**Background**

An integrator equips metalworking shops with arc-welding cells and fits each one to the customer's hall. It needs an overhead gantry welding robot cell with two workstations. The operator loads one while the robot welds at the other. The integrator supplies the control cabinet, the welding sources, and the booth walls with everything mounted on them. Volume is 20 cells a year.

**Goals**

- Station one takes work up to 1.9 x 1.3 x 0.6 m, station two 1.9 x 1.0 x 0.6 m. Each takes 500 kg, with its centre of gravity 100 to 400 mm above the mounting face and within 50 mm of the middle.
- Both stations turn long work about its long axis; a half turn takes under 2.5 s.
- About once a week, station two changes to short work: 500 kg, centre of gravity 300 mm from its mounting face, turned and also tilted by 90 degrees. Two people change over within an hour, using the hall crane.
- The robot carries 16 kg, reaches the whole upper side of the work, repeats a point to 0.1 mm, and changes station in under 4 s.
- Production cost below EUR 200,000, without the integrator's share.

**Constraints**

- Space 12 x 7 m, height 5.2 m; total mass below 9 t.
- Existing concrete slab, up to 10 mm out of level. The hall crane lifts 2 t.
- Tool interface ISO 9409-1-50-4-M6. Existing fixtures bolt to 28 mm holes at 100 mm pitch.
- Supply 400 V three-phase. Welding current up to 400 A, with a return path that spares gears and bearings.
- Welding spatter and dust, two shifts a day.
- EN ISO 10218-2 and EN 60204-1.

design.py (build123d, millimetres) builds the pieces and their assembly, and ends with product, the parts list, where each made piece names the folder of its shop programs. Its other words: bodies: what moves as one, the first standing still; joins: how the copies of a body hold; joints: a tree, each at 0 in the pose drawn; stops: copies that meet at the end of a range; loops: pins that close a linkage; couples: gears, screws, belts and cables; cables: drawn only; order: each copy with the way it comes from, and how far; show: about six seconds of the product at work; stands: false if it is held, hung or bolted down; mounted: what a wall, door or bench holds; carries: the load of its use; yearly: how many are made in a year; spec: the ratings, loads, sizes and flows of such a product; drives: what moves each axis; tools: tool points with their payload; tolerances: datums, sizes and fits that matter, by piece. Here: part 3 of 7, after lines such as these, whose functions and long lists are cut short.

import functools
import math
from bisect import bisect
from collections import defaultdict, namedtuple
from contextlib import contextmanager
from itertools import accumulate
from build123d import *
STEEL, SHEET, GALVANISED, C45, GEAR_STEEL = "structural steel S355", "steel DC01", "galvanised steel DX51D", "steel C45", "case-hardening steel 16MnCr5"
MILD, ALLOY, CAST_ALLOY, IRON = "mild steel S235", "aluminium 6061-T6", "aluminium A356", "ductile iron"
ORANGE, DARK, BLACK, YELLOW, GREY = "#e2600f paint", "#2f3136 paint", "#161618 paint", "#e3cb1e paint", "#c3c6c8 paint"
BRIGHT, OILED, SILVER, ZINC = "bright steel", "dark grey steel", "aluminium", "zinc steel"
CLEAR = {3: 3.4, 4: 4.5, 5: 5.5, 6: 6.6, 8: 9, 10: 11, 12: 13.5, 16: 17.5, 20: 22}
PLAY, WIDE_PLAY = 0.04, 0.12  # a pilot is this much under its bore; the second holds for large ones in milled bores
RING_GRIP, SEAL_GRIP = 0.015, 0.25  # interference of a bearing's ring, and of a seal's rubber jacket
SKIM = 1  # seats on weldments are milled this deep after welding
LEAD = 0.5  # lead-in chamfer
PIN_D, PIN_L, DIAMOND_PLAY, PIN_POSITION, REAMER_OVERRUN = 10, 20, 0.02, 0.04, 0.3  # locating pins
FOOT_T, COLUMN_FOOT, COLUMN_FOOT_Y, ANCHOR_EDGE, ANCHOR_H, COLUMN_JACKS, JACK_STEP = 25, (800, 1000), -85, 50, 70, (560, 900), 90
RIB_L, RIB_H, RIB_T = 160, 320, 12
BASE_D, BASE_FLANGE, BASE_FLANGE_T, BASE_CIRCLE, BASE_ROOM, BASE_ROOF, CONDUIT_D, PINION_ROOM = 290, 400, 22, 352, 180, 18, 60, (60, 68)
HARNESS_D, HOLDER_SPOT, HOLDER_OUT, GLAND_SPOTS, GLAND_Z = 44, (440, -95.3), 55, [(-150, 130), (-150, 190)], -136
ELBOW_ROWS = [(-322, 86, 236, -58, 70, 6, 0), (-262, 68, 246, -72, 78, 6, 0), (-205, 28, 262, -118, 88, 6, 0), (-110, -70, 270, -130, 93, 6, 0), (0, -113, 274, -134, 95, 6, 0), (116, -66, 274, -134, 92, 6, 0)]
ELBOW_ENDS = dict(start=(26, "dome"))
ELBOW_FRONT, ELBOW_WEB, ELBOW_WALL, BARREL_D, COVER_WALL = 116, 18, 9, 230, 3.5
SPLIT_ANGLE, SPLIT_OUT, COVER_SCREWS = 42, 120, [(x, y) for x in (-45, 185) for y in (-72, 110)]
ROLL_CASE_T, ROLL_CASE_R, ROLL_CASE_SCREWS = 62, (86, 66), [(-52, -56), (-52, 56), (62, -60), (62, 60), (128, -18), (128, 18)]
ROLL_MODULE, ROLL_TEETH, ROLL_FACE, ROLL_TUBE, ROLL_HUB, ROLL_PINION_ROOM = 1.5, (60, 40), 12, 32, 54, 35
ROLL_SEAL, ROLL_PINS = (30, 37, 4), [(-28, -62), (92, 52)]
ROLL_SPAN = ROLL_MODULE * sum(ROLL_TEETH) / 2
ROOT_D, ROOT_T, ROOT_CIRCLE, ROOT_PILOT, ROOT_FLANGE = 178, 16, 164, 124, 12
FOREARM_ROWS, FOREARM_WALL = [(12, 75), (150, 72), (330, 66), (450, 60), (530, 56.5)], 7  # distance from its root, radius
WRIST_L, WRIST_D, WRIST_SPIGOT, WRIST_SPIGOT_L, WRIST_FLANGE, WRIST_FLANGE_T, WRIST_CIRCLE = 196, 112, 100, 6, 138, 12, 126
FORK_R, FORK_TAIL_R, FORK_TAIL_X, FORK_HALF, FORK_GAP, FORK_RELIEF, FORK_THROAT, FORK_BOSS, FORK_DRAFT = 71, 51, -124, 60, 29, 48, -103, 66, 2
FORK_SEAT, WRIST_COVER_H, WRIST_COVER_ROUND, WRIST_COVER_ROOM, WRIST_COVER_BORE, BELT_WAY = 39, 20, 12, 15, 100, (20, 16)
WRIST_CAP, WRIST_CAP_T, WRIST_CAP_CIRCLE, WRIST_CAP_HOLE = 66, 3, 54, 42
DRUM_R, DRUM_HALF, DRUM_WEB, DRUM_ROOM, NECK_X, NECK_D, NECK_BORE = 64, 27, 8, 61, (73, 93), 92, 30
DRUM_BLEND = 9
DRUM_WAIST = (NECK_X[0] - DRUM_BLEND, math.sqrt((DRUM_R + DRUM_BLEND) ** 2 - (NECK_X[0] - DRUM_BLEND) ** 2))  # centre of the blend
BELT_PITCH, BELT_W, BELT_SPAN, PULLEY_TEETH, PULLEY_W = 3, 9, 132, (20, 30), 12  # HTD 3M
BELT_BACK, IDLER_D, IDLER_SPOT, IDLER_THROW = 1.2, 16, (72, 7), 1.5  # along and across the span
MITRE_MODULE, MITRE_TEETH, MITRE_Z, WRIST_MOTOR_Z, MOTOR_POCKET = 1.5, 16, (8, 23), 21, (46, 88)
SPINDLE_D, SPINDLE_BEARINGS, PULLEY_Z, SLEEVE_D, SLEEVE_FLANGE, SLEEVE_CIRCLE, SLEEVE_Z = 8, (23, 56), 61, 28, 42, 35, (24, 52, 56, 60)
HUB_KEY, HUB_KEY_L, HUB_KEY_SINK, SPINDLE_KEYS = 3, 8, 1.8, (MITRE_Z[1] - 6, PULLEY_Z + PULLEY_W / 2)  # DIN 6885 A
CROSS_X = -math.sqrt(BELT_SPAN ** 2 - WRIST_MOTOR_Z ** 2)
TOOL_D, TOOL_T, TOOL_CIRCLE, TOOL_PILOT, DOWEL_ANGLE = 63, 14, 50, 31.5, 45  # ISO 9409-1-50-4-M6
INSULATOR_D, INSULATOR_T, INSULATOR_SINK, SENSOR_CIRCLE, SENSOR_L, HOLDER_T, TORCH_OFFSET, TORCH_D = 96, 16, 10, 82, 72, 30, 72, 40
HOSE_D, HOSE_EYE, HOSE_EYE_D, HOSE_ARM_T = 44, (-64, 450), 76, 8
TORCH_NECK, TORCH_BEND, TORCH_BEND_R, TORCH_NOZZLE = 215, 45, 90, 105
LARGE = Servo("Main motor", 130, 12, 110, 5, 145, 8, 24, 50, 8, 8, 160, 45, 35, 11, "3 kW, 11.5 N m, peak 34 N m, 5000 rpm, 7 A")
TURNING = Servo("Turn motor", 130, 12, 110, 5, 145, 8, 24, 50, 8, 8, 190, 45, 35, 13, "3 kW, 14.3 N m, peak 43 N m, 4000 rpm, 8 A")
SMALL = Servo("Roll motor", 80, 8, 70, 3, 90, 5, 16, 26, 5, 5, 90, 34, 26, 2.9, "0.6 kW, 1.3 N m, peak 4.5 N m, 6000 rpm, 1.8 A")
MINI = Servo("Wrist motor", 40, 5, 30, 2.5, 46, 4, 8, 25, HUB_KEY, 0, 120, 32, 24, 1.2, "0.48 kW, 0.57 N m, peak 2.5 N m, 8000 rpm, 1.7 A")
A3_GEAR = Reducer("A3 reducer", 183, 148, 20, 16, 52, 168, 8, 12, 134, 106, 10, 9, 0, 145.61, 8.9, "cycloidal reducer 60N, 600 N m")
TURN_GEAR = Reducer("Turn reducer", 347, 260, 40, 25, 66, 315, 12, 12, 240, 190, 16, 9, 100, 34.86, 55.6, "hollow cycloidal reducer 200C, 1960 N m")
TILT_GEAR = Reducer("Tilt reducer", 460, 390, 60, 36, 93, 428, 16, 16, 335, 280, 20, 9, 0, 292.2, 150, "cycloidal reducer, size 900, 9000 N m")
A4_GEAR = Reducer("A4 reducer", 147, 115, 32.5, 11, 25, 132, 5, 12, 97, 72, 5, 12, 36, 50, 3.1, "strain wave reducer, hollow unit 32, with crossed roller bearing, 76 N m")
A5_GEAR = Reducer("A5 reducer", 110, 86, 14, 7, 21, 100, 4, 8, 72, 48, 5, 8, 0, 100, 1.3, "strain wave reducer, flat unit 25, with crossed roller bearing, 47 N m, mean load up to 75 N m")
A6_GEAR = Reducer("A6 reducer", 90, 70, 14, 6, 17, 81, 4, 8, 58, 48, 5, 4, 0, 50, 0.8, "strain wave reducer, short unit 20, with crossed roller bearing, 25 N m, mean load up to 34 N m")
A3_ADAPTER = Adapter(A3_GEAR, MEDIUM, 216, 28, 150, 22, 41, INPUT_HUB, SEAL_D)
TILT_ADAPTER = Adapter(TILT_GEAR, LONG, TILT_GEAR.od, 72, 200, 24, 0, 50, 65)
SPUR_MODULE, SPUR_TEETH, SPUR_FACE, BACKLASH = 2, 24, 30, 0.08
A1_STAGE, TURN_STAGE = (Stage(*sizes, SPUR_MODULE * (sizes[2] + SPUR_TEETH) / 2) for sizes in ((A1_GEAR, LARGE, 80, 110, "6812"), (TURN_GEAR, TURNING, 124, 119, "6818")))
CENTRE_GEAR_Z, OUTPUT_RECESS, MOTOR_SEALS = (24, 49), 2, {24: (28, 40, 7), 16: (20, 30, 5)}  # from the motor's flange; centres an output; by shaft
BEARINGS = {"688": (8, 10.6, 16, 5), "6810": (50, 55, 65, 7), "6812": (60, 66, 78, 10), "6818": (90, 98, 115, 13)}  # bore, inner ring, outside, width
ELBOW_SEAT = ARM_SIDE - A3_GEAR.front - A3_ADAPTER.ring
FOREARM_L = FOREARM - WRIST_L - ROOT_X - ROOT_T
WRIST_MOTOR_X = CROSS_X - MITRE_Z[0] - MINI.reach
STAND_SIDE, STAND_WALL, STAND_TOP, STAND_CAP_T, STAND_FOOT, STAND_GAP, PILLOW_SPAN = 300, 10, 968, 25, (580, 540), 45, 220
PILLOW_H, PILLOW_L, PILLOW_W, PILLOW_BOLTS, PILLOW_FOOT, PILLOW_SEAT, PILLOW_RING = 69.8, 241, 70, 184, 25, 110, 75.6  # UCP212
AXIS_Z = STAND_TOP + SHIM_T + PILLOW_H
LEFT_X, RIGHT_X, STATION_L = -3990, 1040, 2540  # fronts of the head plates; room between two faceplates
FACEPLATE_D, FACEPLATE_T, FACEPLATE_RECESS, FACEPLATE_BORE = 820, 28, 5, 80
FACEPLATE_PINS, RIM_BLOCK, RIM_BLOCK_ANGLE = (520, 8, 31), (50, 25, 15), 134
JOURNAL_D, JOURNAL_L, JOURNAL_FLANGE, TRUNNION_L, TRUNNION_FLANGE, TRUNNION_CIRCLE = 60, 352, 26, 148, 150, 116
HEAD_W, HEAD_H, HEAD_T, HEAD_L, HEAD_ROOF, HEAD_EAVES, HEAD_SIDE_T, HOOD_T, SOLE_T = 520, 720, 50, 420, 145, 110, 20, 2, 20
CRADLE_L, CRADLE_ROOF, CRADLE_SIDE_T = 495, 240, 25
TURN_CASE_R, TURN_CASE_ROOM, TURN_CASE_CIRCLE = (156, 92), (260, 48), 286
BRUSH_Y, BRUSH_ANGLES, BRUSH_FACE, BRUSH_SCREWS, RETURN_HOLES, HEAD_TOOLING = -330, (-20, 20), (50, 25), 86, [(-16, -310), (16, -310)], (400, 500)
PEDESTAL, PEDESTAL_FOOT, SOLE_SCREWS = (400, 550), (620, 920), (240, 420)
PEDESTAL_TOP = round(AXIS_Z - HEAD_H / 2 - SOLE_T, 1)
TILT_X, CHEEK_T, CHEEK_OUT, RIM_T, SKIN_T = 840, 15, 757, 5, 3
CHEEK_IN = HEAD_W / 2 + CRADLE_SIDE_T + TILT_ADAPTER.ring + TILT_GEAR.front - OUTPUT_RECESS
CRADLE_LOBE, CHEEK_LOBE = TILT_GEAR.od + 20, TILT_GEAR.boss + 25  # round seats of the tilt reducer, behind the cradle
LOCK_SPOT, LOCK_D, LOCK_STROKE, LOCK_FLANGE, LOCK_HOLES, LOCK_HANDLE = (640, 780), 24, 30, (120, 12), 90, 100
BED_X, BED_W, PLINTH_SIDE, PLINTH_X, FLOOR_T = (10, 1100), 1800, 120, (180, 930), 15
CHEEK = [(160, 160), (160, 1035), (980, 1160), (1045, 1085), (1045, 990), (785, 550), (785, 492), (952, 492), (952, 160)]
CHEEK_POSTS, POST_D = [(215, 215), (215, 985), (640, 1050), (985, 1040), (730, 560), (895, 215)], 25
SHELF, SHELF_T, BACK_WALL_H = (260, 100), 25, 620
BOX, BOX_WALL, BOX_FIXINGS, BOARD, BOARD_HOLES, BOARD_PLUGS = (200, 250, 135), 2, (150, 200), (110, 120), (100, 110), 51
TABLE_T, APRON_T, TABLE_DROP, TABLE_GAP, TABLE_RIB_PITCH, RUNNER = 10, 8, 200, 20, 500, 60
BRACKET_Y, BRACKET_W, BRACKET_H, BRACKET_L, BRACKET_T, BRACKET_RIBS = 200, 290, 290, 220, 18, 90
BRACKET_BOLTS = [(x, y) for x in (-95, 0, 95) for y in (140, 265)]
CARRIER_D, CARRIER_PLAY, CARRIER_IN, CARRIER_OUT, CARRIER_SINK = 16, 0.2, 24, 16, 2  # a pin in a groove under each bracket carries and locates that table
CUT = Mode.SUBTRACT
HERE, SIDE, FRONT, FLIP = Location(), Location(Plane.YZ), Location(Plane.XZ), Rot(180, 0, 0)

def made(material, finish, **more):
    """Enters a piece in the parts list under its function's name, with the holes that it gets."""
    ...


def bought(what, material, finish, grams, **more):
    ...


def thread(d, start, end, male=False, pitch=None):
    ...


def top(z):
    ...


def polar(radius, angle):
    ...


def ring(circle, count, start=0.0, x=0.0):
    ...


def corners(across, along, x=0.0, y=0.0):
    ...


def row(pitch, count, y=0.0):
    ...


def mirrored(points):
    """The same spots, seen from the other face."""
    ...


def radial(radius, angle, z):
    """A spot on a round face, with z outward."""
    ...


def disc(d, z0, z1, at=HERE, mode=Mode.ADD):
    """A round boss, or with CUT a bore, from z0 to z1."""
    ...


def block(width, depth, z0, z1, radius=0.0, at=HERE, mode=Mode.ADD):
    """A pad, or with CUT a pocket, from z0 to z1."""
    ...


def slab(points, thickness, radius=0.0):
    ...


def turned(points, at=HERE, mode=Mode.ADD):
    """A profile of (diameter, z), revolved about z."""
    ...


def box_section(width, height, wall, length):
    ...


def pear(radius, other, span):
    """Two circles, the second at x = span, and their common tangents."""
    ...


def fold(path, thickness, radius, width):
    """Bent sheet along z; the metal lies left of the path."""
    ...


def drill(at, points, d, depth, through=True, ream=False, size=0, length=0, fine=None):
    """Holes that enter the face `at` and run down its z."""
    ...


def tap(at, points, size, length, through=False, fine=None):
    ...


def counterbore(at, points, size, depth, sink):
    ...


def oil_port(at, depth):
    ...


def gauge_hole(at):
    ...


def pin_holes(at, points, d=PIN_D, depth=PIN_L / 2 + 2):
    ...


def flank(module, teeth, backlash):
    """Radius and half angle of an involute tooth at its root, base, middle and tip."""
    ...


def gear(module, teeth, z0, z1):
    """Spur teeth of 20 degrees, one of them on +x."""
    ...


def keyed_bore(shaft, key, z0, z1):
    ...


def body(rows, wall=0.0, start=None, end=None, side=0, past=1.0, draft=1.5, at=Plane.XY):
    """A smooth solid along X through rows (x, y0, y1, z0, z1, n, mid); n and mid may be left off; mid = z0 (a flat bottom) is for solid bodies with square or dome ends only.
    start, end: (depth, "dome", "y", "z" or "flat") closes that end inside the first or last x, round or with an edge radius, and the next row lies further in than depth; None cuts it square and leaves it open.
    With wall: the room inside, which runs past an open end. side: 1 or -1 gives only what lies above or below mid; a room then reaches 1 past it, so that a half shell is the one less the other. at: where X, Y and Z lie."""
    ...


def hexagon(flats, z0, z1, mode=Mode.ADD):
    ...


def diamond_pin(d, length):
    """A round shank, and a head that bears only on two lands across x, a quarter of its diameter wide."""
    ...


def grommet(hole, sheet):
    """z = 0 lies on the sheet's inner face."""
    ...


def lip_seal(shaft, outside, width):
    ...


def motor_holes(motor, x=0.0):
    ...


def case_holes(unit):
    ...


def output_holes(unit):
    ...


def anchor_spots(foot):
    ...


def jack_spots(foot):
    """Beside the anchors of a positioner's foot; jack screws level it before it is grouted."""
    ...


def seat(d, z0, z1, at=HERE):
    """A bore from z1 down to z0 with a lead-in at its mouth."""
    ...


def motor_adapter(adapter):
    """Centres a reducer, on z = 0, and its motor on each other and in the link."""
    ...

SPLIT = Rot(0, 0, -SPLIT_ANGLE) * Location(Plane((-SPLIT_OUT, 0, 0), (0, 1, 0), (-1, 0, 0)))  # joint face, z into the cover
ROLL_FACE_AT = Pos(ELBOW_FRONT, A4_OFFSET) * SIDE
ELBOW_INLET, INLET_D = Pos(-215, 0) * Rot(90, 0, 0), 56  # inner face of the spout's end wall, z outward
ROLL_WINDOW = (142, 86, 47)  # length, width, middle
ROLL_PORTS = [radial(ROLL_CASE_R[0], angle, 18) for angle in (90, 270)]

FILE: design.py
@functools.cache
def elbow_shape(wall=0.0):
    return body(ELBOW_ROWS, wall, **ELBOW_ENDS)


@functools.cache
def elbow_skin(stock=0):
    with BuildPart() as skin:
        add(elbow_shape())
        if stock:
            extrude(skin.faces().filter_by(Plane.YZ).sort_by(Axis.X)[-1], amount=3 * stock)
        block(900, 400, 3 * stock, 500, at=SPLIT, mode=CUT)
        with BuildSketch(Plane.XZ):
            with BuildLine():
                Spline((BARREL_D / 2, 0), (BARREL_D / 2 - 3, 100), (A3_ADAPTER.od / 2 + 1, ELBOW_SEAT))
                Polyline((A3_ADAPTER.od / 2 + 1, ELBOW_SEAT), (A3_ADAPTER.od / 2, ELBOW_SEAT + stock), (0, ELBOW_SEAT + stock), (0, -70), (BARREL_D / 2 - 20, -70), (BARREL_D / 2, 0))
            make_face()
        revolve()
    return skin.part


@functools.cache
def elbow_room():
    with BuildPart() as room:
        add(elbow_shape(ELBOW_WALL))
        turned([(0, 20), (BARREL_D - 30, 20), (BARREL_D - 34, ELBOW_SEAT - 45), (A3_ADAPTER.spigot - 8, ELBOW_SEAT - 26), (0, ELBOW_SEAT - 26)])
        block(900, 400, -ELBOW_WEB, 50, at=ROLL_FACE_AT, mode=CUT)
        for x, y in COVER_SCREWS:
            block(22, 44, -24, 10, 9, SPLIT * Pos(x, math.copysign(abs(y) + 12, y)), CUT)
    return room.part


@made(CAST_ALLOY, ORANGE)
def make_elbow():
    with BuildPart() as elbow:
        add(elbow_skin())
        add(elbow_room(), mode=CUT)
        seat(A3_ADAPTER.spigot, ELBOW_SEAT - 40, ELBOW_SEAT)
        block(*ROLL_WINDOW[:2], -ELBOW_WEB - 1, 0, 10, ROLL_FACE_AT * Pos(ROLL_WINDOW[2], 0), CUT)
        tap(top(ELBOW_SEAT), case_holes(A3_GEAR), A3_GEAR.screw, 19)
        tap(ROLL_FACE_AT, ROLL_CASE_SCREWS, 6, 12)
        pin_holes(ROLL_FACE_AT, ROLL_PINS, 6, 7)
        tap(SPLIT, COVER_SCREWS, 5, 13)
    return elbow.part


@made("PA12", "#161618 plastic")
def make_elbow_cover():
    with BuildPart() as room:
        add(elbow_shape(COVER_WALL))
        for x, y in COVER_SCREWS:
            block(20, 44, -10, 300, 9, SPLIT * Pos(x, math.copysign(abs(y) + 12, y)), CUT)
    with BuildPart() as cover:
        add(elbow_shape())
        disc(INLET_D + 7 + 2 * COVER_WALL, -75, COVER_WALL, ELBOW_INLET)  # spout for the harness
        for spot in GLAND_SPOTS:
            disc(33, GLAND_Z, GLAND_Z + 25, Pos(*spot))
        add(room.part, mode=CUT)
        block(900, 400, -500, 0, at=SPLIT, mode=CUT)
        for spot in COVER_SCREWS:
            disc(13, 6, 300, SPLIT * Pos(*spot), CUT)
        drill(SPLIT * top(6), COVER_SCREWS, 5.8, 6)
        disc(INLET_D + 7, -80, 0, ELBOW_INLET, CUT)
        disc(INLET_D, 0, COVER_WALL, ELBOW_INLET, CUT)
        counterbore(top(GLAND_Z + 30), GLAND_SPOTS, 16, 30, 30 - COVER_WALL)
    return cover.part


@bought("slit strain relief grommet for a corrugated conduit of 44, for a hole of 56", "rubber", "black rubber", 30)
def make_elbow_grommet():
    return grommet(INLET_D, COVER_WALL)


@bought("cable gland M16 x 1.5, for 4 to 8", "brass", "chrome", 25, threads=[thread(16, (0, 0, 0), (0, 0, -10), True, 1.5)])
def make_cable_gland():
    with BuildPart() as gland:
        turned([(0, -10), (16, -10), (16, 21), (11, 24), (0, 24)])
        hexagon(20, 0, 4)
        hexagon(20, 8, 18)
        disc(6, -10, 24, mode=CUT)
    return gland.part


@bought("lock nut M16 x 1.5 for a cable gland", "brass", "chrome", 4, threads=[thread(16, (0, 0, 0), (0, 0, 4), pitch=1.5)])
def make_gland_nut():
    with BuildPart() as nut:
        hexagon(20, 0, 4)
        disc(16, 0, 4, mode=CUT)
    return nut.part

@made(ALLOY, BLACK)
def make_roll_gear_case():
    with BuildPart() as case:
        extrude(pear(*ROLL_CASE_R, ROLL_SPAN), amount=ROLL_CASE_T, dir=(0, 0, 1))
        seat(A4_GEAR.pilot, 6, ROLL_CASE_T)
        seat(SMALL.pilot, -ROLL_PINION_ROOM, 0, FLIP * Pos(ROLL_SPAN, 0))
        disc(ROLL_TUBE, 0, 6, mode=CUT)
        counterbore(top(ROLL_CASE_T), ROLL_CASE_SCREWS, 6, ROLL_CASE_T, 12)
        tap(top(ROLL_CASE_T), case_holes(A4_GEAR), A4_GEAR.screw, 11)
        tap(FLIP, motor_holes(SMALL, ROLL_SPAN), SMALL.screw, 10)
        pin_holes(FLIP, mirrored(ROLL_PINS), 6, 7)
        for port in ROLL_PORTS:
            oil_port(port, ROLL_CASE_R[0] - A4_GEAR.pilot / 2 + 2)
        gauge_hole(radial(ROLL_CASE_R[0], 180, ROLL_CASE_T - 8))
    return case.part


@made(GEAR_STEEL, BRIGHT)
def make_roll_wheel():
    with BuildPart() as wheel:
        gear(ROLL_MODULE, ROLL_TEETH[0], 0, ROLL_FACE)
        disc(ROLL_SEAL[0] + 3, 0, ROLL_FACE, mode=CUT)
        seat(ROLL_HUB, ROLL_FACE - 2, ROLL_FACE)
        disc(ROLL_SEAL[1], 0, ROLL_SEAL[2], mode=CUT)
        drill(FLIP, ring(45, 6), CLEAR[4], ROLL_FACE - 2)
    return wheel.part


@bought("rotary shaft seal 30 x 37 x 4", "rubber NBR", "black rubber", 3)
def make_roll_seal():  # closes the gear room of A4 round the tube
    return lip_seal(*ROLL_SEAL)


@made(GEAR_STEEL, BRIGHT)
def make_roll_pinion():
    with BuildPart() as pinion:
        gear(ROLL_MODULE, ROLL_TEETH[1], 0, ROLL_FACE + 2)
        keyed_bore(SMALL.shaft, SMALL.key, 0, ROLL_FACE + 2)
    return pinion.part


@made(ALLOY, SILVER)
def make_roll_tube():  # lines the spinning bore of A4
    length = ROLL_CASE_T + A4_GEAR.front
    with BuildPart() as tube:
        turned([(25, -1), (29, -3), (ROLL_TUBE + 8, -3), (ROLL_TUBE + 8, 0), (ROLL_TUBE + 0.08, 0), (ROLL_TUBE + 0.08, 6), (ROLL_SEAL[0], 8), (ROLL_SEAL[0], length - 3),
                (ROLL_SEAL[0] - 1.5, length), (26.5, length), (25, length - 2)])
    return tube.part


# ---------------------------------------------------------------- forearm: z along A4
@made(ALLOY, ORANGE)
def make_forearm_flange():
    with BuildPart() as flange:
        turned([(48, 0), (A4_GEAR.boss, 0), (A4_GEAR.boss, LEAD - 3), (A4_GEAR.boss + 2 * LEAD, -3), (ROOT_D - 2, -3), (ROOT_D, -2), (ROOT_D, ROOT_T), (ROOT_PILOT - WIDE_PLAY, ROOT_T),
                (ROOT_PILOT - WIDE_PLAY, ROOT_T + 4), (ROOT_PILOT - 2, ROOT_T + 5), (48, ROOT_T + 5)])
        counterbore(top(ROOT_T + 5), output_holes(A4_GEAR), 5, ROOT_T + 5, 9)
        tap(FLIP * top(3), ring(ROOT_CIRCLE, 8, 22.5), 6, ROOT_T + 3, through=True)
        gauge_hole(radial(ROOT_D / 2, 90, ROOT_T / 2))
    return flange.part


def forearm_shape(wall=0.0):
    rows = [(r - wall, z) for z, r in FOREARM_ROWS] + [(WRIST_D / 2 - wall, FOREARM_L)]
    with BuildPart() as shape:
        with BuildSketch(Plane.XZ):
            with BuildLine():
                Polyline(*rows) if wall else Spline(*rows)
                Polyline(rows[-1], (0, FOREARM_L), (0, ROOT_FLANGE), rows[0])
            make_face()
        revolve()
        if wall:
            disc(ROOT_D, FOREARM_L - WRIST_FLANGE_T - 5, FOREARM_L, mode=CUT)
            disc(ROOT_D, 0, ROOT_FLANGE + 6, mode=CUT)
    return shape.part


WRIST_SCREWS, WRIST_PIN = ring(WRIST_CIRCLE, 8, 22.5), [(WRIST_CIRCLE / 2, 0)]


@made(CAST_ALLOY, ORANGE)
def make_forearm():
    with BuildPart() as forearm:
        add(forearm_shape())
        disc(ROOT_D, 0, ROOT_FLANGE)
        disc(WRIST_FLANGE, FOREARM_L - WRIST_FLANGE_T, FOREARM_L)
        add(forearm_shape(FOREARM_WALL), mode=CUT)
        seat(ROOT_PILOT, -30, 0, FLIP)
        seat(WRIST_SPIGOT, FOREARM_L - WRIST_FLANGE_T - 5, FOREARM_L)
        drill(FLIP, ring(ROOT_CIRCLE, 8, 22.5), CLEAR[6], ROOT_FLANGE)
        drill(top(FOREARM_L), WRIST_SCREWS, CLEAR[6], WRIST_FLANGE_T)
        pin_holes(top(FOREARM_L), WRIST_PIN, 6, 7)
    return forearm.part


# ---------------------------------------------------------------- wrist: z along A5, x toward the tool
FORK_BACK = Location(Plane((-WRIST_L, 0, 0), (0, 0, 1), (1, 0, 0)))  # joint face to the forearm, z toward the tool
WRIST_COVER_SCREWS = [polar(62, angle) for angle in (0, 100, -100)] + [(-150, -22), (-88, -38)]
CROSS_SPOT = Pos(CROSS_X, WRIST_MOTOR_Z)
WRIST_MOTOR = Pos(WRIST_MOTOR_X, WRIST_MOTOR_Z) * SIDE
BELT_ANGLE = math.degrees(math.atan2(WRIST_MOTOR_Z, CROSS_X))
IDLER_SCREW = Rot(0, 0, BELT_ANGLE) * Pos(IDLER_SPOT[0] + IDLER_THROW, IDLER_SPOT[1], FORK_HALF)


def fork_outline(inset):
    return pear(FORK_R - inset, FORK_TAIL_R - inset, FORK_TAIL_X)


@functools.cache
def fork_skin(stock=0):
    half, spigot = FORK_HALF + stock, WRIST_SPIGOT - WIDE_PLAY + 2 * stock
    with BuildPart() as skin:
        loft([fork_outline(FORK_DRAFT * abs(z) / FORK_HALF).moved(top(z)) for z in (-half, 0, half)], ruled=True)
        turned([(0, -WRIST_SPIGOT_L - 1.9 * stock), (spigot - 2 * LEAD, -WRIST_SPIGOT_L - stock), (spigot, LEAD - WRIST_SPIGOT_L - stock), (spigot, -1.6 * stock), (WRIST_FLANGE, -stock),
                (WRIST_FLANGE, WRIST_FLANGE_T), (WRIST_D, WRIST_FLANGE_T + 1), (WRIST_D, 38), (WRIST_D - 20, 78), (0, 78)], FORK_BACK)
    return skin.part


@functools.cache
def fork_gap():
    with BuildPart() as gap:
        block(240, 2 * FORK_RELIEF, -100, 100, 8, Pos(FORK_THROAT + 120, 0) * FRONT)
        for side in (HERE, FLIP):
            turned([(0, FORK_GAP), (2 * FORK_BOSS, FORK_GAP), (2 * FORK_BOSS + 4, FORK_RELIEF), (0, FORK_RELIEF)], side, CUT)
    return gap.part


@made(CAST_ALLOY, SILVER)
def make_wrist_fork():
    with BuildPart() as fork:
        add(fork_skin())
        add(fork_gap(), mode=CUT)
        block(*MOTOR_POCKET, -WRIST_SPIGOT_L, WRIST_L + WRIST_MOTOR_X, 9.5, FORK_BACK, CUT)
        for side in (HERE, FLIP):  # A5 is driven on one side, A6 on the other
            disc(A5_GEAR.od + 2, FORK_SEAT, FORK_HALF, side, CUT)
            seat(A5_GEAR.pilot, 0, FORK_SEAT, side)
            disc(SLEEVE_FLANGE + 1, SLEEVE_Z[1], FORK_HALF, side * CROSS_SPOT, CUT)
            seat(SLEEVE_D, -15, SLEEVE_Z[1], side * CROSS_SPOT)
            disc(MINI.pilot, 0, MINI.reach + 2, side * WRIST_MOTOR, CUT)
            tap(side * top(FORK_SEAT), case_holes(A5_GEAR), 4, FORK_SEAT - FORK_GAP, through=True)
            tap(side * CROSS_SPOT * top(SLEEVE_Z[1]), ring(SLEEVE_CIRCLE, 3), 3, 7)
            tap(side * top(FORK_HALF), WRIST_COVER_SCREWS, 4, 7.5)
            tap(side * IDLER_SCREW, [(0, 0)], 4, 7.5)
            tap(side * WRIST_MOTOR * FLIP, motor_holes(MINI), 4, 9)
        tap(FORK_BACK * FLIP, WRIST_SCREWS, 6, WRIST_FLANGE_T + 1, through=True)
        pin_holes(FORK_BACK * FLIP, WRIST_PIN, 6, 7)
        gauge_hole(radial(FORK_R - 1, 90, FORK_HALF - 6))
    return fork.part


@made(ALLOY, SILVER)
def make_wrist_cover():
    with BuildPart() as cover:
        extrude(fork_outline(FORK_DRAFT), amount=WRIST_COVER_H, dir=(0, 0, 1))
        fillet(cover.edges().group_by(Axis.Z)[-1], WRIST_COVER_ROUND)
        disc(WRIST_COVER_BORE, 0, WRIST_COVER_ROOM, mode=CUT)
        extrude(pear(*BELT_WAY, BELT_SPAN).rotate(Axis.Z, BELT_ANGLE), amount=WRIST_COVER_ROOM, dir=(0, 0, 1), mode=CUT)
        counterbore(top(WRIST_COVER_H), WRIST_COVER_SCREWS, 4, WRIST_COVER_H, 10)
        disc(WRIST_CAP_HOLE, 0, WRIST_COVER_H, mode=CUT)
        tap(top(WRIST_COVER_H), ring(WRIST_CAP_CIRCLE, 6), 3, WRIST_COVER_H - WRIST_COVER_ROOM, through=True)
    return cover.part


@made("aluminium 5052-H32", SILVER)
def make_wrist_cap():  # the belt is inspected behind it
    with BuildPart() as cap:
        disc(WRIST_CAP, 0, WRIST_CAP_T)
        drill(top(WRIST_CAP_T), ring(WRIST_CAP_CIRCLE, 6), CLEAR[3], WRIST_CAP_T)
    return cap.part


def drum_outline():
    with BuildSketch() as outline:
        Circle(DRUM_R)
        x, y = DRUM_WAIST
        Polygon((0, 0), (x, -y), (NECK_X[0], -y), (NECK_X[0], y), (x, y), align=None)
        with Locations((x, y), (x, -y)):
            Circle(DRUM_BLEND, mode=CUT)
    return outline.sketch


@made("aluminium 7075-T6", SILVER)
def make_wrist_body():
    with BuildPart() as drum:
        extrude(drum_outline(), amount=DRUM_HALF, both=True)
        disc(NECK_D, *NECK_X, SIDE)
        disc(DRUM_ROOM, -DRUM_HALF, DRUM_HALF - DRUM_WEB, mode=CUT)
        seat(BEARINGS["6810"][2] - RING_GRIP, DRUM_HALF - BEARINGS["6810"][3], DRUM_HALF, FLIP)
        seat(A6_GEAR.pilot, NECK_X[1] - A6_GEAR.back - 1, NECK_X[1], SIDE)
        disc(NECK_BORE, 0, NECK_X[1], SIDE, CUT)
        seat(A5_GEAR.boss, DRUM_HALF - OUTPUT_RECESS, DRUM_HALF)
        drill(top(DRUM_HALF - OUTPUT_RECESS), output_holes(A5_GEAR), CLEAR[A5_GEAR.out_screw], DRUM_WEB - OUTPUT_RECESS)
        gauge_hole(radial(DRUM_R, 90, DRUM_HALF - 10))
        gauge_hole(SIDE * radial(NECK_D / 2, -45, NECK_X[1] - 8))
        tap(SIDE * top(NECK_X[1]), case_holes(A6_GEAR), A6_GEAR.screw, 12)
    return drum.part


SPINDLE_SEAT, SPINDLE_FLOAT = BEARINGS["688"][2] + 0.02, SPINDLE_BEARINGS[1] - 0.3  # only the inner rings are tight; the outer rings slide in, find their place without preload and are bonded there
SPINDLE_BORE = [(SPINDLE_SEAT, SLEEVE_Z[3]), (SPINDLE_SEAT, SPINDLE_FLOAT), (14, SPINDLE_FLOAT), (14, SPINDLE_BEARINGS[0] + 5), (SPINDLE_SEAT, SPINDLE_BEARINGS[0] + 5), (SPINDLE_SEAT, SLEEVE_Z[0])]


@made("aluminium 7075-T6", SILVER)
def make_spindle_sleeve():
    d, (z0, z1, z2, z3) = SLEEVE_D - PLAY, SLEEVE_Z
    with BuildPart() as sleeve:
        turned([*SPINDLE_BORE, (d - 1, z0), (d, z0 + LEAD), (d, z1), (SLEEVE_FLANGE, z1), (SLEEVE_FLANGE, z2), (24, z2), (24, z3)])
        drill(top(z2), ring(SLEEVE_CIRCLE, 3), CLEAR[3], z2 - z1)
    return sleeve.part


@made("aluminium 7075-T6", SILVER)
def make_wrist_trunnion():  # carries the wrist body's second bearing and the spindle of A6
    bore, race, _, width = BEARINGS["6810"]
    pilot, nose, face = A5_GEAR.pilot - 2 * PLAY, DRUM_HALF - width, FORK_SEAT + A5_GEAR.flange
    with BuildPart() as trunnion:
        turned([*SPINDLE_BORE, (32, SLEEVE_Z[0]), (32, nose), (bore - 1, nose), (bore - 0.01, nose + LEAD), (bore - 0.01, DRUM_HALF), (race - 1, DRUM_HALF), (race - 1, FORK_GAP + 3), (pilot - 1, FORK_GAP + 3),
                (pilot, FORK_GAP + 3.5), (pilot, FORK_SEAT), (A5_GEAR.od, FORK_SEAT), (A5_GEAR.od, face), (28, face), (28, SLEEVE_Z[3])])
        drill(top(face), case_holes(A5_GEAR), CLEAR[4], A5_GEAR.flange)
    return trunnion.part


def key_seat(z):
    return radial(SPINDLE_D / 2 - HUB_KEY_SINK, 0, z)


@bought("parallel key DIN 6885 A 3 x 3 x 8", "steel C45", BRIGHT, 0.5)
def make_spindle_key():
    with BuildPart() as key:
        with BuildSketch():
            SlotOverall(HUB_KEY_L - 0.1, HUB_KEY - 0.02, rotation=90)
        extrude(amount=HUB_KEY)
    return key.part


@made("alloy steel 42CrMo4", BRIGHT)
def make_wrist_spindle():
    z0, z1, z2, z3 = MITRE_Z[0], SPINDLE_BEARINGS[0] + 5, SPINDLE_BEARINGS[1], PULLEY_Z + PULLEY_W
    slip, tight = SPINDLE_D - 0.01, SPINDLE_D + 0.01
    with BuildPart() as spindle:
        turned([(0, z0), (SPINDLE_D - 1, z0), (slip, z0 + LEAD), (slip, z1 - 5), (tight, z1 - 4.5), (tight, z1), (10, z1), (10, z2),
                (tight, z2), (tight, z2 + 4.5), (slip, z2 + 5), (slip, z3 - LEAD), (SPINDLE_D - 1, z3), (0, z3)])
        with BuildSketch(*[Plane(key_seat(z)) for z in SPINDLE_KEYS]):
            SlotOverall(HUB_KEY_L, HUB_KEY, rotation=90)
        extrude(amount=HUB_KEY, mode=CUT)
    return spindle.part


@bought("steel mitre gear, module 1.5, 16 teeth, hardened, bore 8 with keyway 3", "alloy steel", BRIGHT, 30)
def make_mitre_gear():  # apex of its cone at the origin
    radius, root2 = MITRE_MODULE * MITRE_TEETH / 2, math.sqrt(2)
    side = [(r / root2 / (2 * radius - r / root2), half * root2) for r, half in flank(MITRE_MODULE, MITRE_TEETH * root2, 2 * BACKLASH)]
    tooth = [(r, -half) for r, half in side] + side[::-1]
    outlines = [Face(Wire.make_polygon([(*polar(r * z, 360 * k / MITRE_TEETH + half), z) for k in range(MITRE_TEETH) for r, half in tooth])) for z in (7, 14)]
    with BuildPart() as mitre:
        loft(outlines, ruled=True)
        turned([(0, 9.4), (14.4, 9.4), (18.4, 7.4), (27, 10.5), (20.4, 13.8), (0, 13.8)], mode=Mode.INTERSECT)
        turned([(0, 13), (18, 13), (18, MITRE_Z[1] - 1), (10, MITRE_Z[1] - 1), (10, MITRE_Z[1]), (0, MITRE_Z[1])])
        keyed_bore(SPINDLE_D, HUB_KEY, 0, MITRE_Z[1])
        tap(radial(9, 180, MITRE_Z[1] - 5), [(0, 0)], 4, 6, through=True)
    return mitre.part


def pulley_radius(teeth):
    return teeth * BELT_PITCH / (2 * math.pi)


def pulley(teeth):
    rim = pulley_radius(teeth) - 0.38
    with BuildPart() as wheel:
        with BuildSketch():
            Circle(rim)
            with PolarLocations(rim - 0.3, teeth):
                Circle(1.05, mode=CUT)
        extrude(amount=PULLEY_W - 1)
        turned([(10, 0), (2 * rim + 5, 0), (2 * rim + 5, 0.4), (10, 0.4)], mode=CUT)
        disc(2 * rim + 4, 0.4, 1.2)
        disc(2 * rim + 4, PULLEY_W - 1, PULLEY_W)
        keyed_bore(SPINDLE_D, HUB_KEY, 0, PULLEY_W)
        tap(radial(rim, 180, PULLEY_W / 2), [(0, 0)], 4, rim - 3, through=True)
    return wheel.part


@bought("timing pulley HTD 3M, 20 teeth, bore 8 with keyway 3, without hub", "steel", BRIGHT, 21)
def make_small_pulley():
    return pulley(PULLEY_TEETH[0])


@bought("timing pulley HTD 3M, 30 teeth, bore 8 with keyway 3, without hub", "steel", BRIGHT, 52)
def make_large_pulley():
    return pulley(PULLEY_TEETH[1])


def belt_runs(out):
    """The three free runs, `out` beyond the pulleys' rims; the idler bends the belt the other way."""
    small, large = (pulley_radius(teeth) - 0.38 + out for teeth in PULLEY_TEETH)
    wheels, runs = [(Vector(0, 0), large), (Vector(IDLER_SPOT), out - BELT_BACK - IDLER_D / 2), (Vector(BELT_SPAN, 0), small)], []
    for (a, r), (b, s) in zip(wheels, wheels[1:] + wheels[:1]):
        normal = (b - a).normalized().rotate(Axis.Z, math.degrees(math.acos((r - s) / (b - a).length)))
        runs.append((a + normal * r, b + normal * s))
    return runs


def belt_outline(out):
    runs = belt_runs(out)
    with BuildSketch() as outline:
        with BuildLine():
            for (a, b), (c, _) in zip(runs, runs[1:] + runs[:1]):
                Line(a, b)
                TangentArc(b, c, tangent=b - a)
        make_face()
    return outline.sketch.face()


@bought("belt tension roller 16 x 10 on an eccentric bush, throw 1.5", "steel", BRIGHT, 12)
def make_belt_idler():
    with BuildPart() as idler:
        disc(12, 0, 2, Pos(-IDLER_THROW, 0))
        disc(IDLER_D, 2, 12, Pos(-IDLER_THROW, 0))
        counterbore(top(12), [(0, 0)], 4, 12, 6)
    return idler.part


@bought("timing belt HTD 3M, 9 wide, endless, 342 long, 114 teeth", "rubber", "black rubber", 7, flexible=True)
def make_timing_belt():
    with BuildPart() as belt:
        with BuildSketch():
            add(belt_outline(BELT_BACK))
            add(belt_outline(0), mode=CUT)
            for a, b in belt_runs(-0.25):
                with Locations([Pos(a + (b - a).normalized() * k * BELT_PITCH) for k in range(3, int((b - a).length / BELT_PITCH) - 1)]):
                    Circle(0.88)
        extrude(amount=BELT_W / 2, both=True)
    return belt.part


# ---------------------------------------------------------------- tool: z along A6
BETWEEN_HOLES = Rot(0, 0, DOWEL_ANGLE / 2)  # the reducer's screws lie between the standard's holes


@made("stainless steel 303", BRIGHT)
def make_tool_flange():
    with BuildPart() as flange:
        turned([(0, 0), (A6_GEAR.boss, 0), (A6_GEAR.boss, -2), (TOOL_D, -2), (TOOL_D, TOOL_T - LEAD), (TOOL_D - 1, TOOL_T), (0, TOOL_T)])
        seat(TOOL_PILOT, 0, TOOL_T)
        counterbore(top(TOOL_T) * BETWEEN_HOLES, output_holes(A6_GEAR), 5, TOOL_T, 6)
        tap(top(TOOL_T), ring(TOOL_CIRCLE, 4), 6, TOOL_T, through=True)
        drill(top(TOOL_T), [polar(TOOL_CIRCLE / 2, DOWEL_ANGLE)], 6, 8, through=False, ream=True)
        gauge_hole(radial(TOOL_D / 2, 135, TOOL_T / 2 - 2))
    return flange.part


@made("phenolic laminate", "#3a2a20 plastic")
def make_insulating_disc():
    with BuildPart() as insulator:
        turned([(0, -4), (TOOL_PILOT - 1, -4), (TOOL_PILOT - 0.1, -3.5), (TOOL_PILOT - 0.1, 0), (INSULATOR_D, 0), (INSULATOR_D, INSULATOR_T), (0, INSULATOR_T)])
        drill(top(INSULATOR_T), ring(TOOL_CIRCLE, 4), CLEAR[6], INSULATOR_T)
        drill(top(INSULATOR_T), ring(TOOL_CIRCLE, 4), 13, INSULATOR_SINK, through=False)
        tap(top(INSULATOR_T), ring(SENSOR_CIRCLE, 4, 45), 6, INSULATOR_T, through=True)
        drill(FLIP, [polar(TOOL_CIRCLE / 2, -DOWEL_ANGLE)], 6, 4, through=False)
    return insulator.part


@bought("ISO7089 M6", "steel", ZINC, 1)
def make_plain_washer():
    with BuildPart() as washer:
        disc(12, 0, 1.6)
        disc(6.4, 0, 1.6, mode=CUT)
    return washer.part


@bought("ISO2338 6x10", "steel", BRIGHT, 2)
def make_dowel():
    with BuildPart() as dowel:
        disc(6, 0, 10)
    return dowel.part


@bought("diamond locating pin 6 x 10, hardened, shank m6, head f7", "steel", BRIGHT, 2)
def make_small_diamond_pin():
    return diamond_pin(6, 10)


@bought("torch collision sensor with tool coupling, 24 V", "aluminium", SILVER, 900)
def make_collision_sensor():
    with BuildPart() as sensor:
        turned([(0, 0), (INSULATOR_D, 0), (INSULATOR_D, 8), (68, 8), (68, 30), (62, 33), (62, 40), (72, 44), (72, 58), (64, 62), (64, SENSOR_L), (0, SENSOR_L)])
        disc(12, 0, 46, top(20) * SIDE)
        drill(top(8), ring(SENSOR_CIRCLE, 4, 45), CLEAR[6], 8)
        tap(top(SENSOR_L), ring(44, 4, 45), 6, 14)
    return sensor.part


CAMERA_SCREWS = [(-52, -12), (-52, 12)]


@made(ALLOY, SILVER)
def make_torch_holder():
    with BuildPart() as holder:
        block(176, 66, 0, HOLDER_T, 20, Pos(18, 0))
        seat(TORCH_D, 0, HOLDER_T, Pos(TORCH_OFFSET, 0))
        counterbore(top(HOLDER_T), ring(44, 4, 45), 6, HOLDER_T, 16)
        drill(top(HOLDER_T), ring(56, 4, 45, TORCH_OFFSET) + CAMERA_SCREWS, CLEAR[5], HOLDER_T)
    return holder.part


TORCH_TIP = Pos(-TORCH_BEND_R, 0, TORCH_NECK) * Rot(0, -TORCH_BEND, 0) * Pos(TORCH_BEND_R, 0, 0)  # start of the nozzle
HOSE_NIPPLE, HOSE_NIPPLE_L = Pos(10, 0, 62) * Rot(0, 112, 0), 60


@bought("water-cooled robot welding torch 500 A, 45 degree neck, with reversing wire drive", "brass", "chrome", 2600)
def make_torch():
    with BuildPart() as torch:
        block(66, 62, 0, 105, 10)
        chamfer(torch.edges().group_by(Axis.Z)[-1], 6)
        disc(46, 0, 72, top(55) * FRONT)  # wire drive's motor
        disc(TORCH_D - 0.1, -HOLDER_T, 0)
        disc(HOSE_D, 0, HOSE_NIPPLE_L, HOSE_NIPPLE)
        turned([(0, 100), (42, 100), (42, 135), (24, 150), (0, 150)])
        with BuildLine(Plane.XZ):
            Line((0, 140), (0, TORCH_NECK))
            CenterArc((-TORCH_BEND_R, TORCH_NECK), TORCH_BEND_R, 0, TORCH_BEND)
        with BuildSketch(Plane.XY.offset(140)):
            Circle(10)
        sweep()
        turned([(0, -2), (24, -2), (24, 30), (28, 32), (28, TORCH_NOZZLE - 25), (19, TORCH_NOZZLE), (15, TORCH_NOZZLE), (15, TORCH_NOZZLE - 8), (6, TORCH_NOZZLE - 8), (5, TORCH_NOZZLE), (0, TORCH_NOZZLE)], TORCH_TIP)
        tap(FLIP, ring(56, 4, 45), 5, 12)
    return torch.part


@bought("laser seam camera, 24 V, with spatter shield", "aluminium", "#aab2bd paint", 650)
def make_seam_camera():
    with BuildPart() as camera:
        block(44, 56, 0, 125, 6, Pos(-52, 0))
        chamfer(camera.edges().group_by(Axis.Z)[-1], 4)
        disc(24, 125, 150, Pos(-52, 0))
        disc(18, 146, 150, Pos(-52, 0), CUT)
        tap(FLIP, CAMERA_SCREWS, 5, 12)
    return camera.part


@bought("open grommet for a hole of 76 in plate of 8", "rubber", "black rubber", 28)
def make_hose_grommet():  # the hose package slides in it
    return grommet(HOSE_EYE_D, HOSE_ARM_T)


@made(STEEL, DARK)
def make_hose_arm():  # holds the hose package clear of the upper arm
    x, y = HOSE_EYE
    with BuildPart() as arm:
        slab([(105, -32), (155, -32), (155, 45), (100, 130), (x + 18, 185), (x + 18, y - 70), (x + 50, y - 35), (x + 50, y + 50), (x - 50, y + 50), (x - 50, y - 35), (x - 18, y - 70), (x - 18, 140), (65, 85), (105, 28)], HOSE_ARM_T, 12)
        disc(HOSE_EYE_D, 0, HOSE_ARM_T, Pos(x, y), CUT)
        drill(top(HOSE_ARM_T), ROLL_CASE_SCREWS[4:], CLEAR[6], HOSE_ARM_T)
    return arm.part


# ---------------------------------------------------------------- turning heads: z along the turning axis, from the head plate's front
TURN_CASE_T = TURN_STAGE.motor_z + SKIM - HEAD_T
TURN_CASE_SCREWS, TURN_CASE_PINS = ring(TURN_CASE_CIRCLE, 4, 45) + ring(TURN_CASE_CIRCLE, 2, 90), ring(TURN_CASE_CIRCLE, 2, 112.5)
HEAD_SEAT_AT = top(-SKIM) * Rot(0, 0, -90)
TURN_CASE_ENDS = [radial(TURN_CASE_R[0], 180, 34), radial(TURN_STAGE.span + TURN_CASE_R[1], 0, 34)]  # the upper one fills and breathes, the lower one drains
TURN_CASE_LEVELS = [FLIP * Pos(x, 90) for x in (-70, 70)]
FACEPLATE_BACK = TURN_GEAR.front - SKIM - FACEPLATE_RECESS
BRUSH_SPOTS = [Rot(0, 0, angle) * Pos(0, BRUSH_Y) for angle in BRUSH_ANGLES]
RIM_BLOCK_AT, RIM_BLOCK_SCREWS = radial(FACEPLATE_D / 2, RIM_BLOCK_ANGLE, FACEPLATE_T / 2), row(24, 2)
FACEPLATE_BOLTS = [(way * BRACKET_Y + x, y - TABLE_DROP) for way in (-1, 1) for x, y in BRACKET_BOLTS]
CARRIER_SPOTS = row(2 * BRACKET_Y, 2, CARRIER_SINK - TABLE_DROP)
HOOD_PORTS, HOOD_PORT_D, TAB_SCREWS = [(0, -240), (150, -300)], 76, row(24, 2, FACEPLATE_D / 2 - 22)  # one port for the motor cables, one for the weld return


@made(STEEL, ORANGE)
def make_head_plate():
    with BuildPart() as plate:
        block(HEAD_W, HEAD_H, -HEAD_T, 0)
        disc(TURN_GEAR.od + 3, -SKIM, 0, mode=CUT)
        seat(TURN_GEAR.pilot, -HEAD_T, -SKIM)
        tap(top(-SKIM), case_holes(TURN_GEAR), TURN_GEAR.screw, 24)
        for spot in BRUSH_SPOTS:
            tap(spot, row(BRUSH_SCREWS, 2), 8, 16)
        drill(HERE, RETURN_HOLES, 22, HEAD_T)  # the return leads pass here
        pin_holes(HERE, ring(*FACEPLATE_PINS)[1:2], 16, 20)  # a pin through the faceplate finds the zero of the turning axis
        pin_holes(HEAD_SEAT_AT, TURN_CASE_PINS, depth=HEAD_T - SKIM + REAMER_OVERRUN)  # reamed right through, in one set-up with the reducer's seat
        drill(HERE, corners(*HEAD_TOOLING), 8, HEAD_T)  # tooling holes
        tap(top(-HEAD_T) * FLIP * Rot(0, 0, 90), TURN_CASE_SCREWS, 8, 16)
        tap(Rot(-90, 0, 0) * top(HEAD_H / 2), [(0, HEAD_T / 2)], 16, 32)
    return plate.part


@bought("lifting eye bolt DIN 580 M16", "steel", ORANGE, 280, threads=[thread(16, (0, 0, 0), (0, 0, -27), True)])
def make_eye_bolt():
    with BuildPart() as eye:
        turned([(0, -27), (16, -27), (16, 0), (35, 0), (30, 12), (0, 12)])
        with Locations(top(33) * FRONT):
            Torus(24.5, 7)
    return eye.part


@made(ALLOY, SILVER)
def make_turn_gear_case():  # the motor sits on z = 0
    bore, race, _, width = BEARINGS[TURN_STAGE.bearing]
    z0, z1 = CENTRE_GEAR_Z[0], CENTRE_GEAR_Z[0] + width
    with BuildPart() as case:
        extrude(pear(*TURN_CASE_R, TURN_STAGE.span), amount=TURN_CASE_T, dir=(0, 0, 1))
        disc(TURN_CASE_ROOM[0], TURN_CASE_T - TURN_CASE_ROOM[1], TURN_CASE_T, mode=CUT)
        turned([(0, 0), (race - 1, 0), (race - 1, z0), (bore - PLAY, z0), (bore - PLAY, z1 - LEAD), (bore - PLAY - 2 * LEAD, z1), (0, z1)])  # carries the centre gear's bearing
        disc(PINION_ROOM[0], 0, TURN_CASE_T, Pos(TURN_STAGE.span, 0), CUT)
        seat(LARGE.pilot, -LARGE.spigot - 1, 0, FLIP * Pos(TURN_STAGE.span, 0))
        drill(FLIP, TURN_CASE_SCREWS, CLEAR[8], TURN_CASE_T)
        pin_holes(top(TURN_CASE_T), TURN_CASE_PINS)
        for port, outside, room in zip(TURN_CASE_ENDS, TURN_CASE_R, (TURN_CASE_ROOM[0], PINION_ROOM[0])):
            oil_port(port, outside - room / 2 + 2)
        for port in TURN_CASE_LEVELS:
            oil_port(port, TURN_CASE_T - TURN_CASE_ROOM[1] + 1)
        tap(FLIP, motor_holes(TURNING, TURN_STAGE.span), 8, 15)
    return case.part


BRUSH = "earth brush 300 A, copper-graphite 50 x 25, in an insulated spring holder"


@bought(BRUSH, "brass", "brass", 820)
def make_brush_holder():
    with BuildPart() as holder:
        block(BRUSH_SCREWS + 20, BRUSH_FACE[1] + 16, 0, 8, 6)
        block(*(side + 12 for side in BRUSH_FACE), 8, FACEPLATE_BACK - 6, 3)
        block(*BRUSH_FACE, 20, FACEPLATE_BACK, mode=CUT)
        drill(top(8), row(BRUSH_SCREWS, 2), CLEAR[8], 8)
    return holder.part


@bought(BRUSH, "graphite", "copper", 230)
def make_earth_brush():
    with BuildPart() as brush:
        block(*(side - 0.2 for side in BRUSH_FACE), 20, FACEPLATE_BACK)
    return brush.part


def roof_line(length, roof):
    return [(-length, -HEAD_H / 2), (-length, HEAD_EAVES), (-roof, HEAD_H / 2), (-HEAD_T, HEAD_H / 2)]


def hood_screws(length, z):
    return [Pos(-length, y, z) * Rot(0, -90, 0) for y in (-300, 50)] + [Pos(-100, HEAD_H / 2, z) * Rot(-90, 0, 0)]


def head_side(length, roof, thickness):
    slab([(0, -HEAD_H / 2), *roof_line(length, roof)[:3], (0, HEAD_H / 2)], thickness, 6)
    for spot in hood_screws(length, thickness / 2):
        tap(spot, [(0, 0)], 6, 12)


def hood(length, roof, side):
    width = HEAD_W + 2 * side
    with BuildPart() as sheet:
        fold(roof_line(length, roof), HOOD_T, 3, width)
        for spot in hood_screws(length, side / 2) + hood_screws(length, width - side / 2):
            drill(spot * top(HOOD_T), [(0, 0)], 7, HOOD_T)
        drill(Pos(-length - HOOD_T, 0, width / 2) * Rot(0, -90, 0), [(-y, z) for y, z in HOOD_PORTS], HOOD_PORT_D, HOOD_T)
    return sheet.part


@bought("open grommet for a hole of 76 in sheet of 2", "rubber", "black rubber", 18)
def make_hood_grommet():
    return grommet(HOOD_PORT_D, HOOD_T)


@made(STEEL, ORANGE)
def make_head_side():
    with BuildPart() as side:
        head_side(HEAD_L, HEAD_ROOF, HEAD_SIDE_T)
    return side.part


@made(STEEL, ORANGE)
def make_head_sole():
    with BuildPart() as sole:
        block(HEAD_L, HEAD_W + 2 * HEAD_SIDE_T, 0, SOLE_T)
        disc(160, 0, SOLE_T, mode=CUT)
        drill(top(SOLE_T), corners(*SOLE_SCREWS), CLEAR[16], SOLE_T)
    return sole.part


@made(SHEET, ORANGE)
def make_head_hood():
    return hood(HEAD_L, HEAD_ROOF, HEAD_SIDE_T)


@made(STEEL, DARK)
def make_pedestal_foot():
    with BuildPart() as foot:
        block(*PEDESTAL_FOOT, 0, FOOT_T, 20)
        block(PEDESTAL[0] - 100, PEDESTAL[1] - 100, 0, FOOT_T, 30, mode=CUT)
        drill(top(FOOT_T), anchor_spots(PEDESTAL_FOOT), CLEAR[20], FOOT_T)
        tap(top(FOOT_T), jack_spots(PEDESTAL_FOOT), 20, FOOT_T, through=True)
    return foot.part


PEDESTAL_BOX = Pos(-PEDESTAL[0] / 2, -20, 480) * Rot(0, 0, 180) * SIDE


@made(STEEL, DARK)
def make_pedestal():
    with BuildPart() as pedestal:
        box_section(*PEDESTAL, STAND_WALL, PEDESTAL_TOP - SOLE_T - FOOT_T)
        tap(PEDESTAL_BOX, corners(*BOX_FIXINGS), 6, STAND_WALL, through=True)
    return pedestal.part

@made(STEEL, DARK)
def make_pedestal_cap():
    with BuildPart() as cap:
        block(PEDESTAL[0] + 16, PEDESTAL[1] + 16, 0, SOLE_T, 20)
        disc(160, 0, SOLE_T, mode=CUT)
        tap(top(SOLE_T), corners(*SOLE_SCREWS), 16, SOLE_T, through=True)
    return cap.part


# ---------------------------------------------------------------- tilt unit
TILT_SPOT = Pos(TILT_X - RIGHT_X, 0)
FLOOR_Z = FOOT_T + PLINTH_SIDE + FLOOR_T
RIM_W = CHEEK_OUT - CHEEK_IN - CHEEK_T
BED = (BED_X[1] - BED_X[0], BED_W)
TILT_BOX = (-290, 455)
TILT_CAM, TILT_CAM_SPOT, TILT_CAM_SCREWS = (270, 60), Pos(-342, 150) * Rot(0, 0, 52), row(85, 3)


@made(STEEL, ORANGE)
def make_cradle_drive_side():
    with BuildPart() as side:
        head_side(CRADLE_L, CRADLE_ROOF, CRADLE_SIDE_T)
        disc(CRADLE_LOBE, 0, CRADLE_SIDE_T, TILT_SPOT)
        seat(TILT_ADAPTER.spigot, -CRADLE_SIDE_T, 0, TILT_SPOT * FLIP)
        tap(TILT_SPOT * FLIP, case_holes(TILT_GEAR), TILT_GEAR.screw, CRADLE_SIDE_T, through=True)
        drill(Pos(-RIGHT_X, -AXIS_Z, CRADLE_SIDE_T), [LOCK_SPOT], LOCK_D + 1, CRADLE_SIDE_T)
    return side.part


@made(STEEL, OILED)
def make_tilt_cam():  # the zero gauge of the tilt axis is set against it
    with BuildPart() as cam:
        block(*TILT_CAM, 0, 10, 6)
        drill(top(10), TILT_CAM_SCREWS, CLEAR[10], 10)
    return cam.part


@made(STEEL, ORANGE)
def make_cradle_idle_side():
    with BuildPart() as side:
        head_side(CRADLE_L, CRADLE_ROOF, CRADLE_SIDE_T)
        disc(JOURNAL_D, 0, CRADLE_SIDE_T, TILT_SPOT, CUT)
        tap(TILT_SPOT * top(CRADLE_SIDE_T), ring(TRUNNION_CIRCLE, 6), 12, CRADLE_SIDE_T, through=True)
        tap(TILT_CAM_SPOT * top(CRADLE_SIDE_T), TILT_CAM_SCREWS, 10, CRADLE_SIDE_T, through=True)
    return side.part


@made(STEEL, ORANGE)
def make_cradle_sole():
    with BuildPart() as sole:
        block(CRADLE_L, HEAD_W + 2 * CRADLE_SIDE_T, 0, SOLE_T)
        block(260, 380, 0, SOLE_T, 40, mode=CUT)
    return sole.part


@made(SHEET, ORANGE)
def make_cradle_hood():
    return hood(CRADLE_L, CRADLE_ROOF, CRADLE_SIDE_T)


@made(ALLOY, ORANGE)
def make_tilt_adapter():
    return motor_adapter(TILT_ADAPTER)


@made(C45, BRIGHT)
def make_tilt_trunnion():
    pilot = JOURNAL_D - PLAY
    with BuildPart() as trunnion:
        turned([(0, -12), (pilot - 2, -12), (pilot, -11), (pilot, 0), (TRUNNION_FLANGE, 0), (TRUNNION_FLANGE, 20), (JOURNAL_D + 10, 20), (JOURNAL_D + 10, 40), (JOURNAL_D - 0.02, 45),
                (JOURNAL_D - 0.02, TRUNNION_L - 1), (JOURNAL_D - 2, TRUNNION_L), (0, TRUNNION_L)])
        drill(top(20), ring(TRUNNION_CIRCLE, 6), CLEAR[12], 20)
    return trunnion.part


@made(STEEL, DARK)
def make_tilt_bed():
    with BuildPart() as bed:
        block(*BED, 0, FOOT_T, 20)
        block(BED[0] - 300, BED[1] - 580, 0, FOOT_T, 40, mode=CUT)
        drill(top(FOOT_T), anchor_spots(BED), CLEAR[20], FOOT_T)
        tap(top(FOOT_T), jack_spots(BED), 20, FOOT_T, through=True)
    return bed.part


PLINTH_SCREWS, PLINTH_Y = (270, 350, 555, 760, 840), CHEEK_OUT - PLINTH_SIDE / 2


@made(STEEL, DARK)
def make_plinth():
    with BuildPart() as plinth:
        box_section(PLINTH_SIDE, PLINTH_SIDE, 10, PLINTH_X[1] - PLINTH_X[0])
        tap(Rot(-90, 0, 0) * top(PLINTH_SIDE / 2), [(0, PLINTH_X[0] - x) for x in PLINTH_SCREWS], 10, 10, through=True)
    return plinth.part


@made(STEEL, ORANGE)
def make_tilt_floor():
    with BuildPart() as floor:
        block(CHEEK[-1][0] - CHEEK[0][0], 2 * CHEEK_OUT, 0, FLOOR_T, at=Pos((CHEEK[0][0] + CHEEK[-1][0]) / 2, 0))
        drill(top(FLOOR_T), [(x, y) for x in PLINTH_SCREWS for y in (-PLINTH_Y, PLINTH_Y)], CLEAR[10], FLOOR_T)
    return floor.part


CHEEK_AXIS = Pos(TILT_X, AXIS_Z)


@made(STEEL, ORANGE)
def make_tilt_cheek():  # its seat is milled before welding and lies far from the seams; the welded housing is too large for the mill
    with BuildPart() as cheek:
        slab(CHEEK, CHEEK_T)
        disc(CHEEK_LOBE, 0, CHEEK_T, CHEEK_AXIS)
        seat(TILT_GEAR.boss, CHEEK_T - OUTPUT_RECESS, CHEEK_T, CHEEK_AXIS)
        drill(CHEEK_AXIS * FLIP, output_holes(TILT_GEAR), CLEAR[TILT_GEAR.out_screw], CHEEK_T)
        tap(top(CHEEK_T), corners(LOCK_HOLES, LOCK_HOLES, *LOCK_SPOT), 12, CHEEK_T, through=True)
    return cheek.part


@made(STEEL, ORANGE)
def make_idle_cheek():
    with BuildPart() as cheek:
        slab(CHEEK, CHEEK_T)
    return cheek.part


LOCK = "hand locking bolt 24, stroke 30, with detents and a two-channel safety switch, 24 V"
LOCK_REACH, LOCK_SWITCH = CHEEK_IN - HEAD_W / 2 - CRADLE_SIDE_T, (-62, 0, 40)
LOCK_GRIP = [(0, 0), (10, 0), (10, 55), (24, 65), (24, 90), (0, 90)]


@bought(LOCK, "steel", ZINC, 3100)
def make_tilt_lock():  # shot while the long table is bolted on; its switch then keeps the torque off the tilt drive
    with BuildPart() as lock:
        block(LOCK_FLANGE[0], LOCK_FLANGE[0], 0, LOCK_FLANGE[1], 10)
        disc(50, 0, LOCK_REACH - 5)
        block(30, 40, LOCK_SWITCH[0], 0, 3, top(LOCK_SWITCH[2]) * SIDE)
        disc(LOCK_D + 0.1, 20, LOCK_REACH, mode=CUT)
        block(10.2, 30, LOCK_HANDLE - LOCK_STROKE - 5, LOCK_HANDLE + 5, at=Pos(0, 15), mode=CUT)
        drill(top(LOCK_FLANGE[1]), corners(LOCK_HOLES, LOCK_HOLES), CLEAR[12], LOCK_FLANGE[1])
    return lock.part


@bought(LOCK, "alloy steel", BRIGHT, 520)
def make_tilt_lock_bolt():
    tip = LOCK_REACH + CRADLE_SIDE_T - 2
    with BuildPart() as bolt:
        turned([(0, 55), (LOCK_D, 55), (LOCK_D, tip - 3), (LOCK_D - 3, tip), (0, tip)])
        turned(LOCK_GRIP, top(LOCK_HANDLE) * Rot(-90, 0, 0))
    return bolt.part


@made(MILD, ORANGE)
def make_cheek_roof():
    with BuildPart() as roof:
        fold(CHEEK[3::-1], RIM_T, 8, RIM_W)
    return roof.part


@made(MILD, ORANGE)
def make_cheek_front():
    with BuildPart() as front:
        fold([*CHEEK[:3:-1], (CHEEK[3][0], CHEEK[3][1] - 4)], RIM_T, 8, RIM_W)
    return front.part


@made(MILD, ORANGE)
def make_cheek_post():
    with BuildPart() as post:
        disc(POST_D, 0, RIM_W)
        tap(top(RIM_W), [(0, 0)], 8, 16)
    return post.part


@made(SHEET, ORANGE)
def make_cheek_cover():
    with BuildPart() as cover:
        slab(CHEEK, SKIN_T, 10)
        drill(top(SKIN_T), CHEEK_POSTS, CLEAR[8], SKIN_T)
    return cover.part


@made(STEEL, ORANGE)
def make_tilt_back_wall():
    with BuildPart() as wall:
        block(2 * CHEEK_IN, BACK_WALL_H, 0, 8, at=Pos(0, BACK_WALL_H / 2))
        tap(top(8), corners(*BOX_FIXINGS, *TILT_BOX), 6, 8, through=True)
    return wall.part


@made(STEEL, ORANGE)
def make_bearing_shelf():
    with BuildPart() as shelf:
        block(*SHELF, 0, SHELF_T)
        tap(top(SHELF_T), row(PILLOW_BOLTS, 2), 16, SHELF_T, through=True)
    return shelf.part


@made(STEEL, ORANGE)
def make_shelf_rib():
    with BuildPart() as rib:
        slab([(0, 0), (150, 0), (150, 15), (15, 65), (0, 65)], RIB_T)
    return rib.part


# ---------------------------------------------------------------- counter bearings
PILLOW = "ball bearing unit for a 60 shaft, expansion type, in a cast foot with two bolts, inner ring with set screw"
PILLOW_AXIS = top(PILLOW_H) * FRONT


@bought(PILLOW, "cast iron", DARK, 4025)
def make_pillow_block():
    hub = 68
    with BuildPart() as housing:
        block(PILLOW_L, PILLOW_W, 0, PILLOW_FOOT, 21)
        with BuildSketch(Plane.XZ):
            with Locations((0, PILLOW_H)):
                Circle(hub)
            Polygon((-76, 12), (76, 12), (hub, PILLOW_H), (-hub, PILLOW_H), align=None)
        extrude(amount=22.5, both=True)
        disc(7, 0, hub + 7, top(PILLOW_H) * Rot(0, 40, 0))  # grease nipple
        for side in (HERE, FLIP):
            disc(PILLOW_SEAT, 13.5, 40, PILLOW_AXIS * side, CUT)
        disc(PILLOW_RING + 0.1, -40, 40, PILLOW_AXIS, CUT)
        drill(top(PILLOW_FOOT), row(PILLOW_BOLTS, 2), 18, PILLOW_FOOT)
    return housing.part
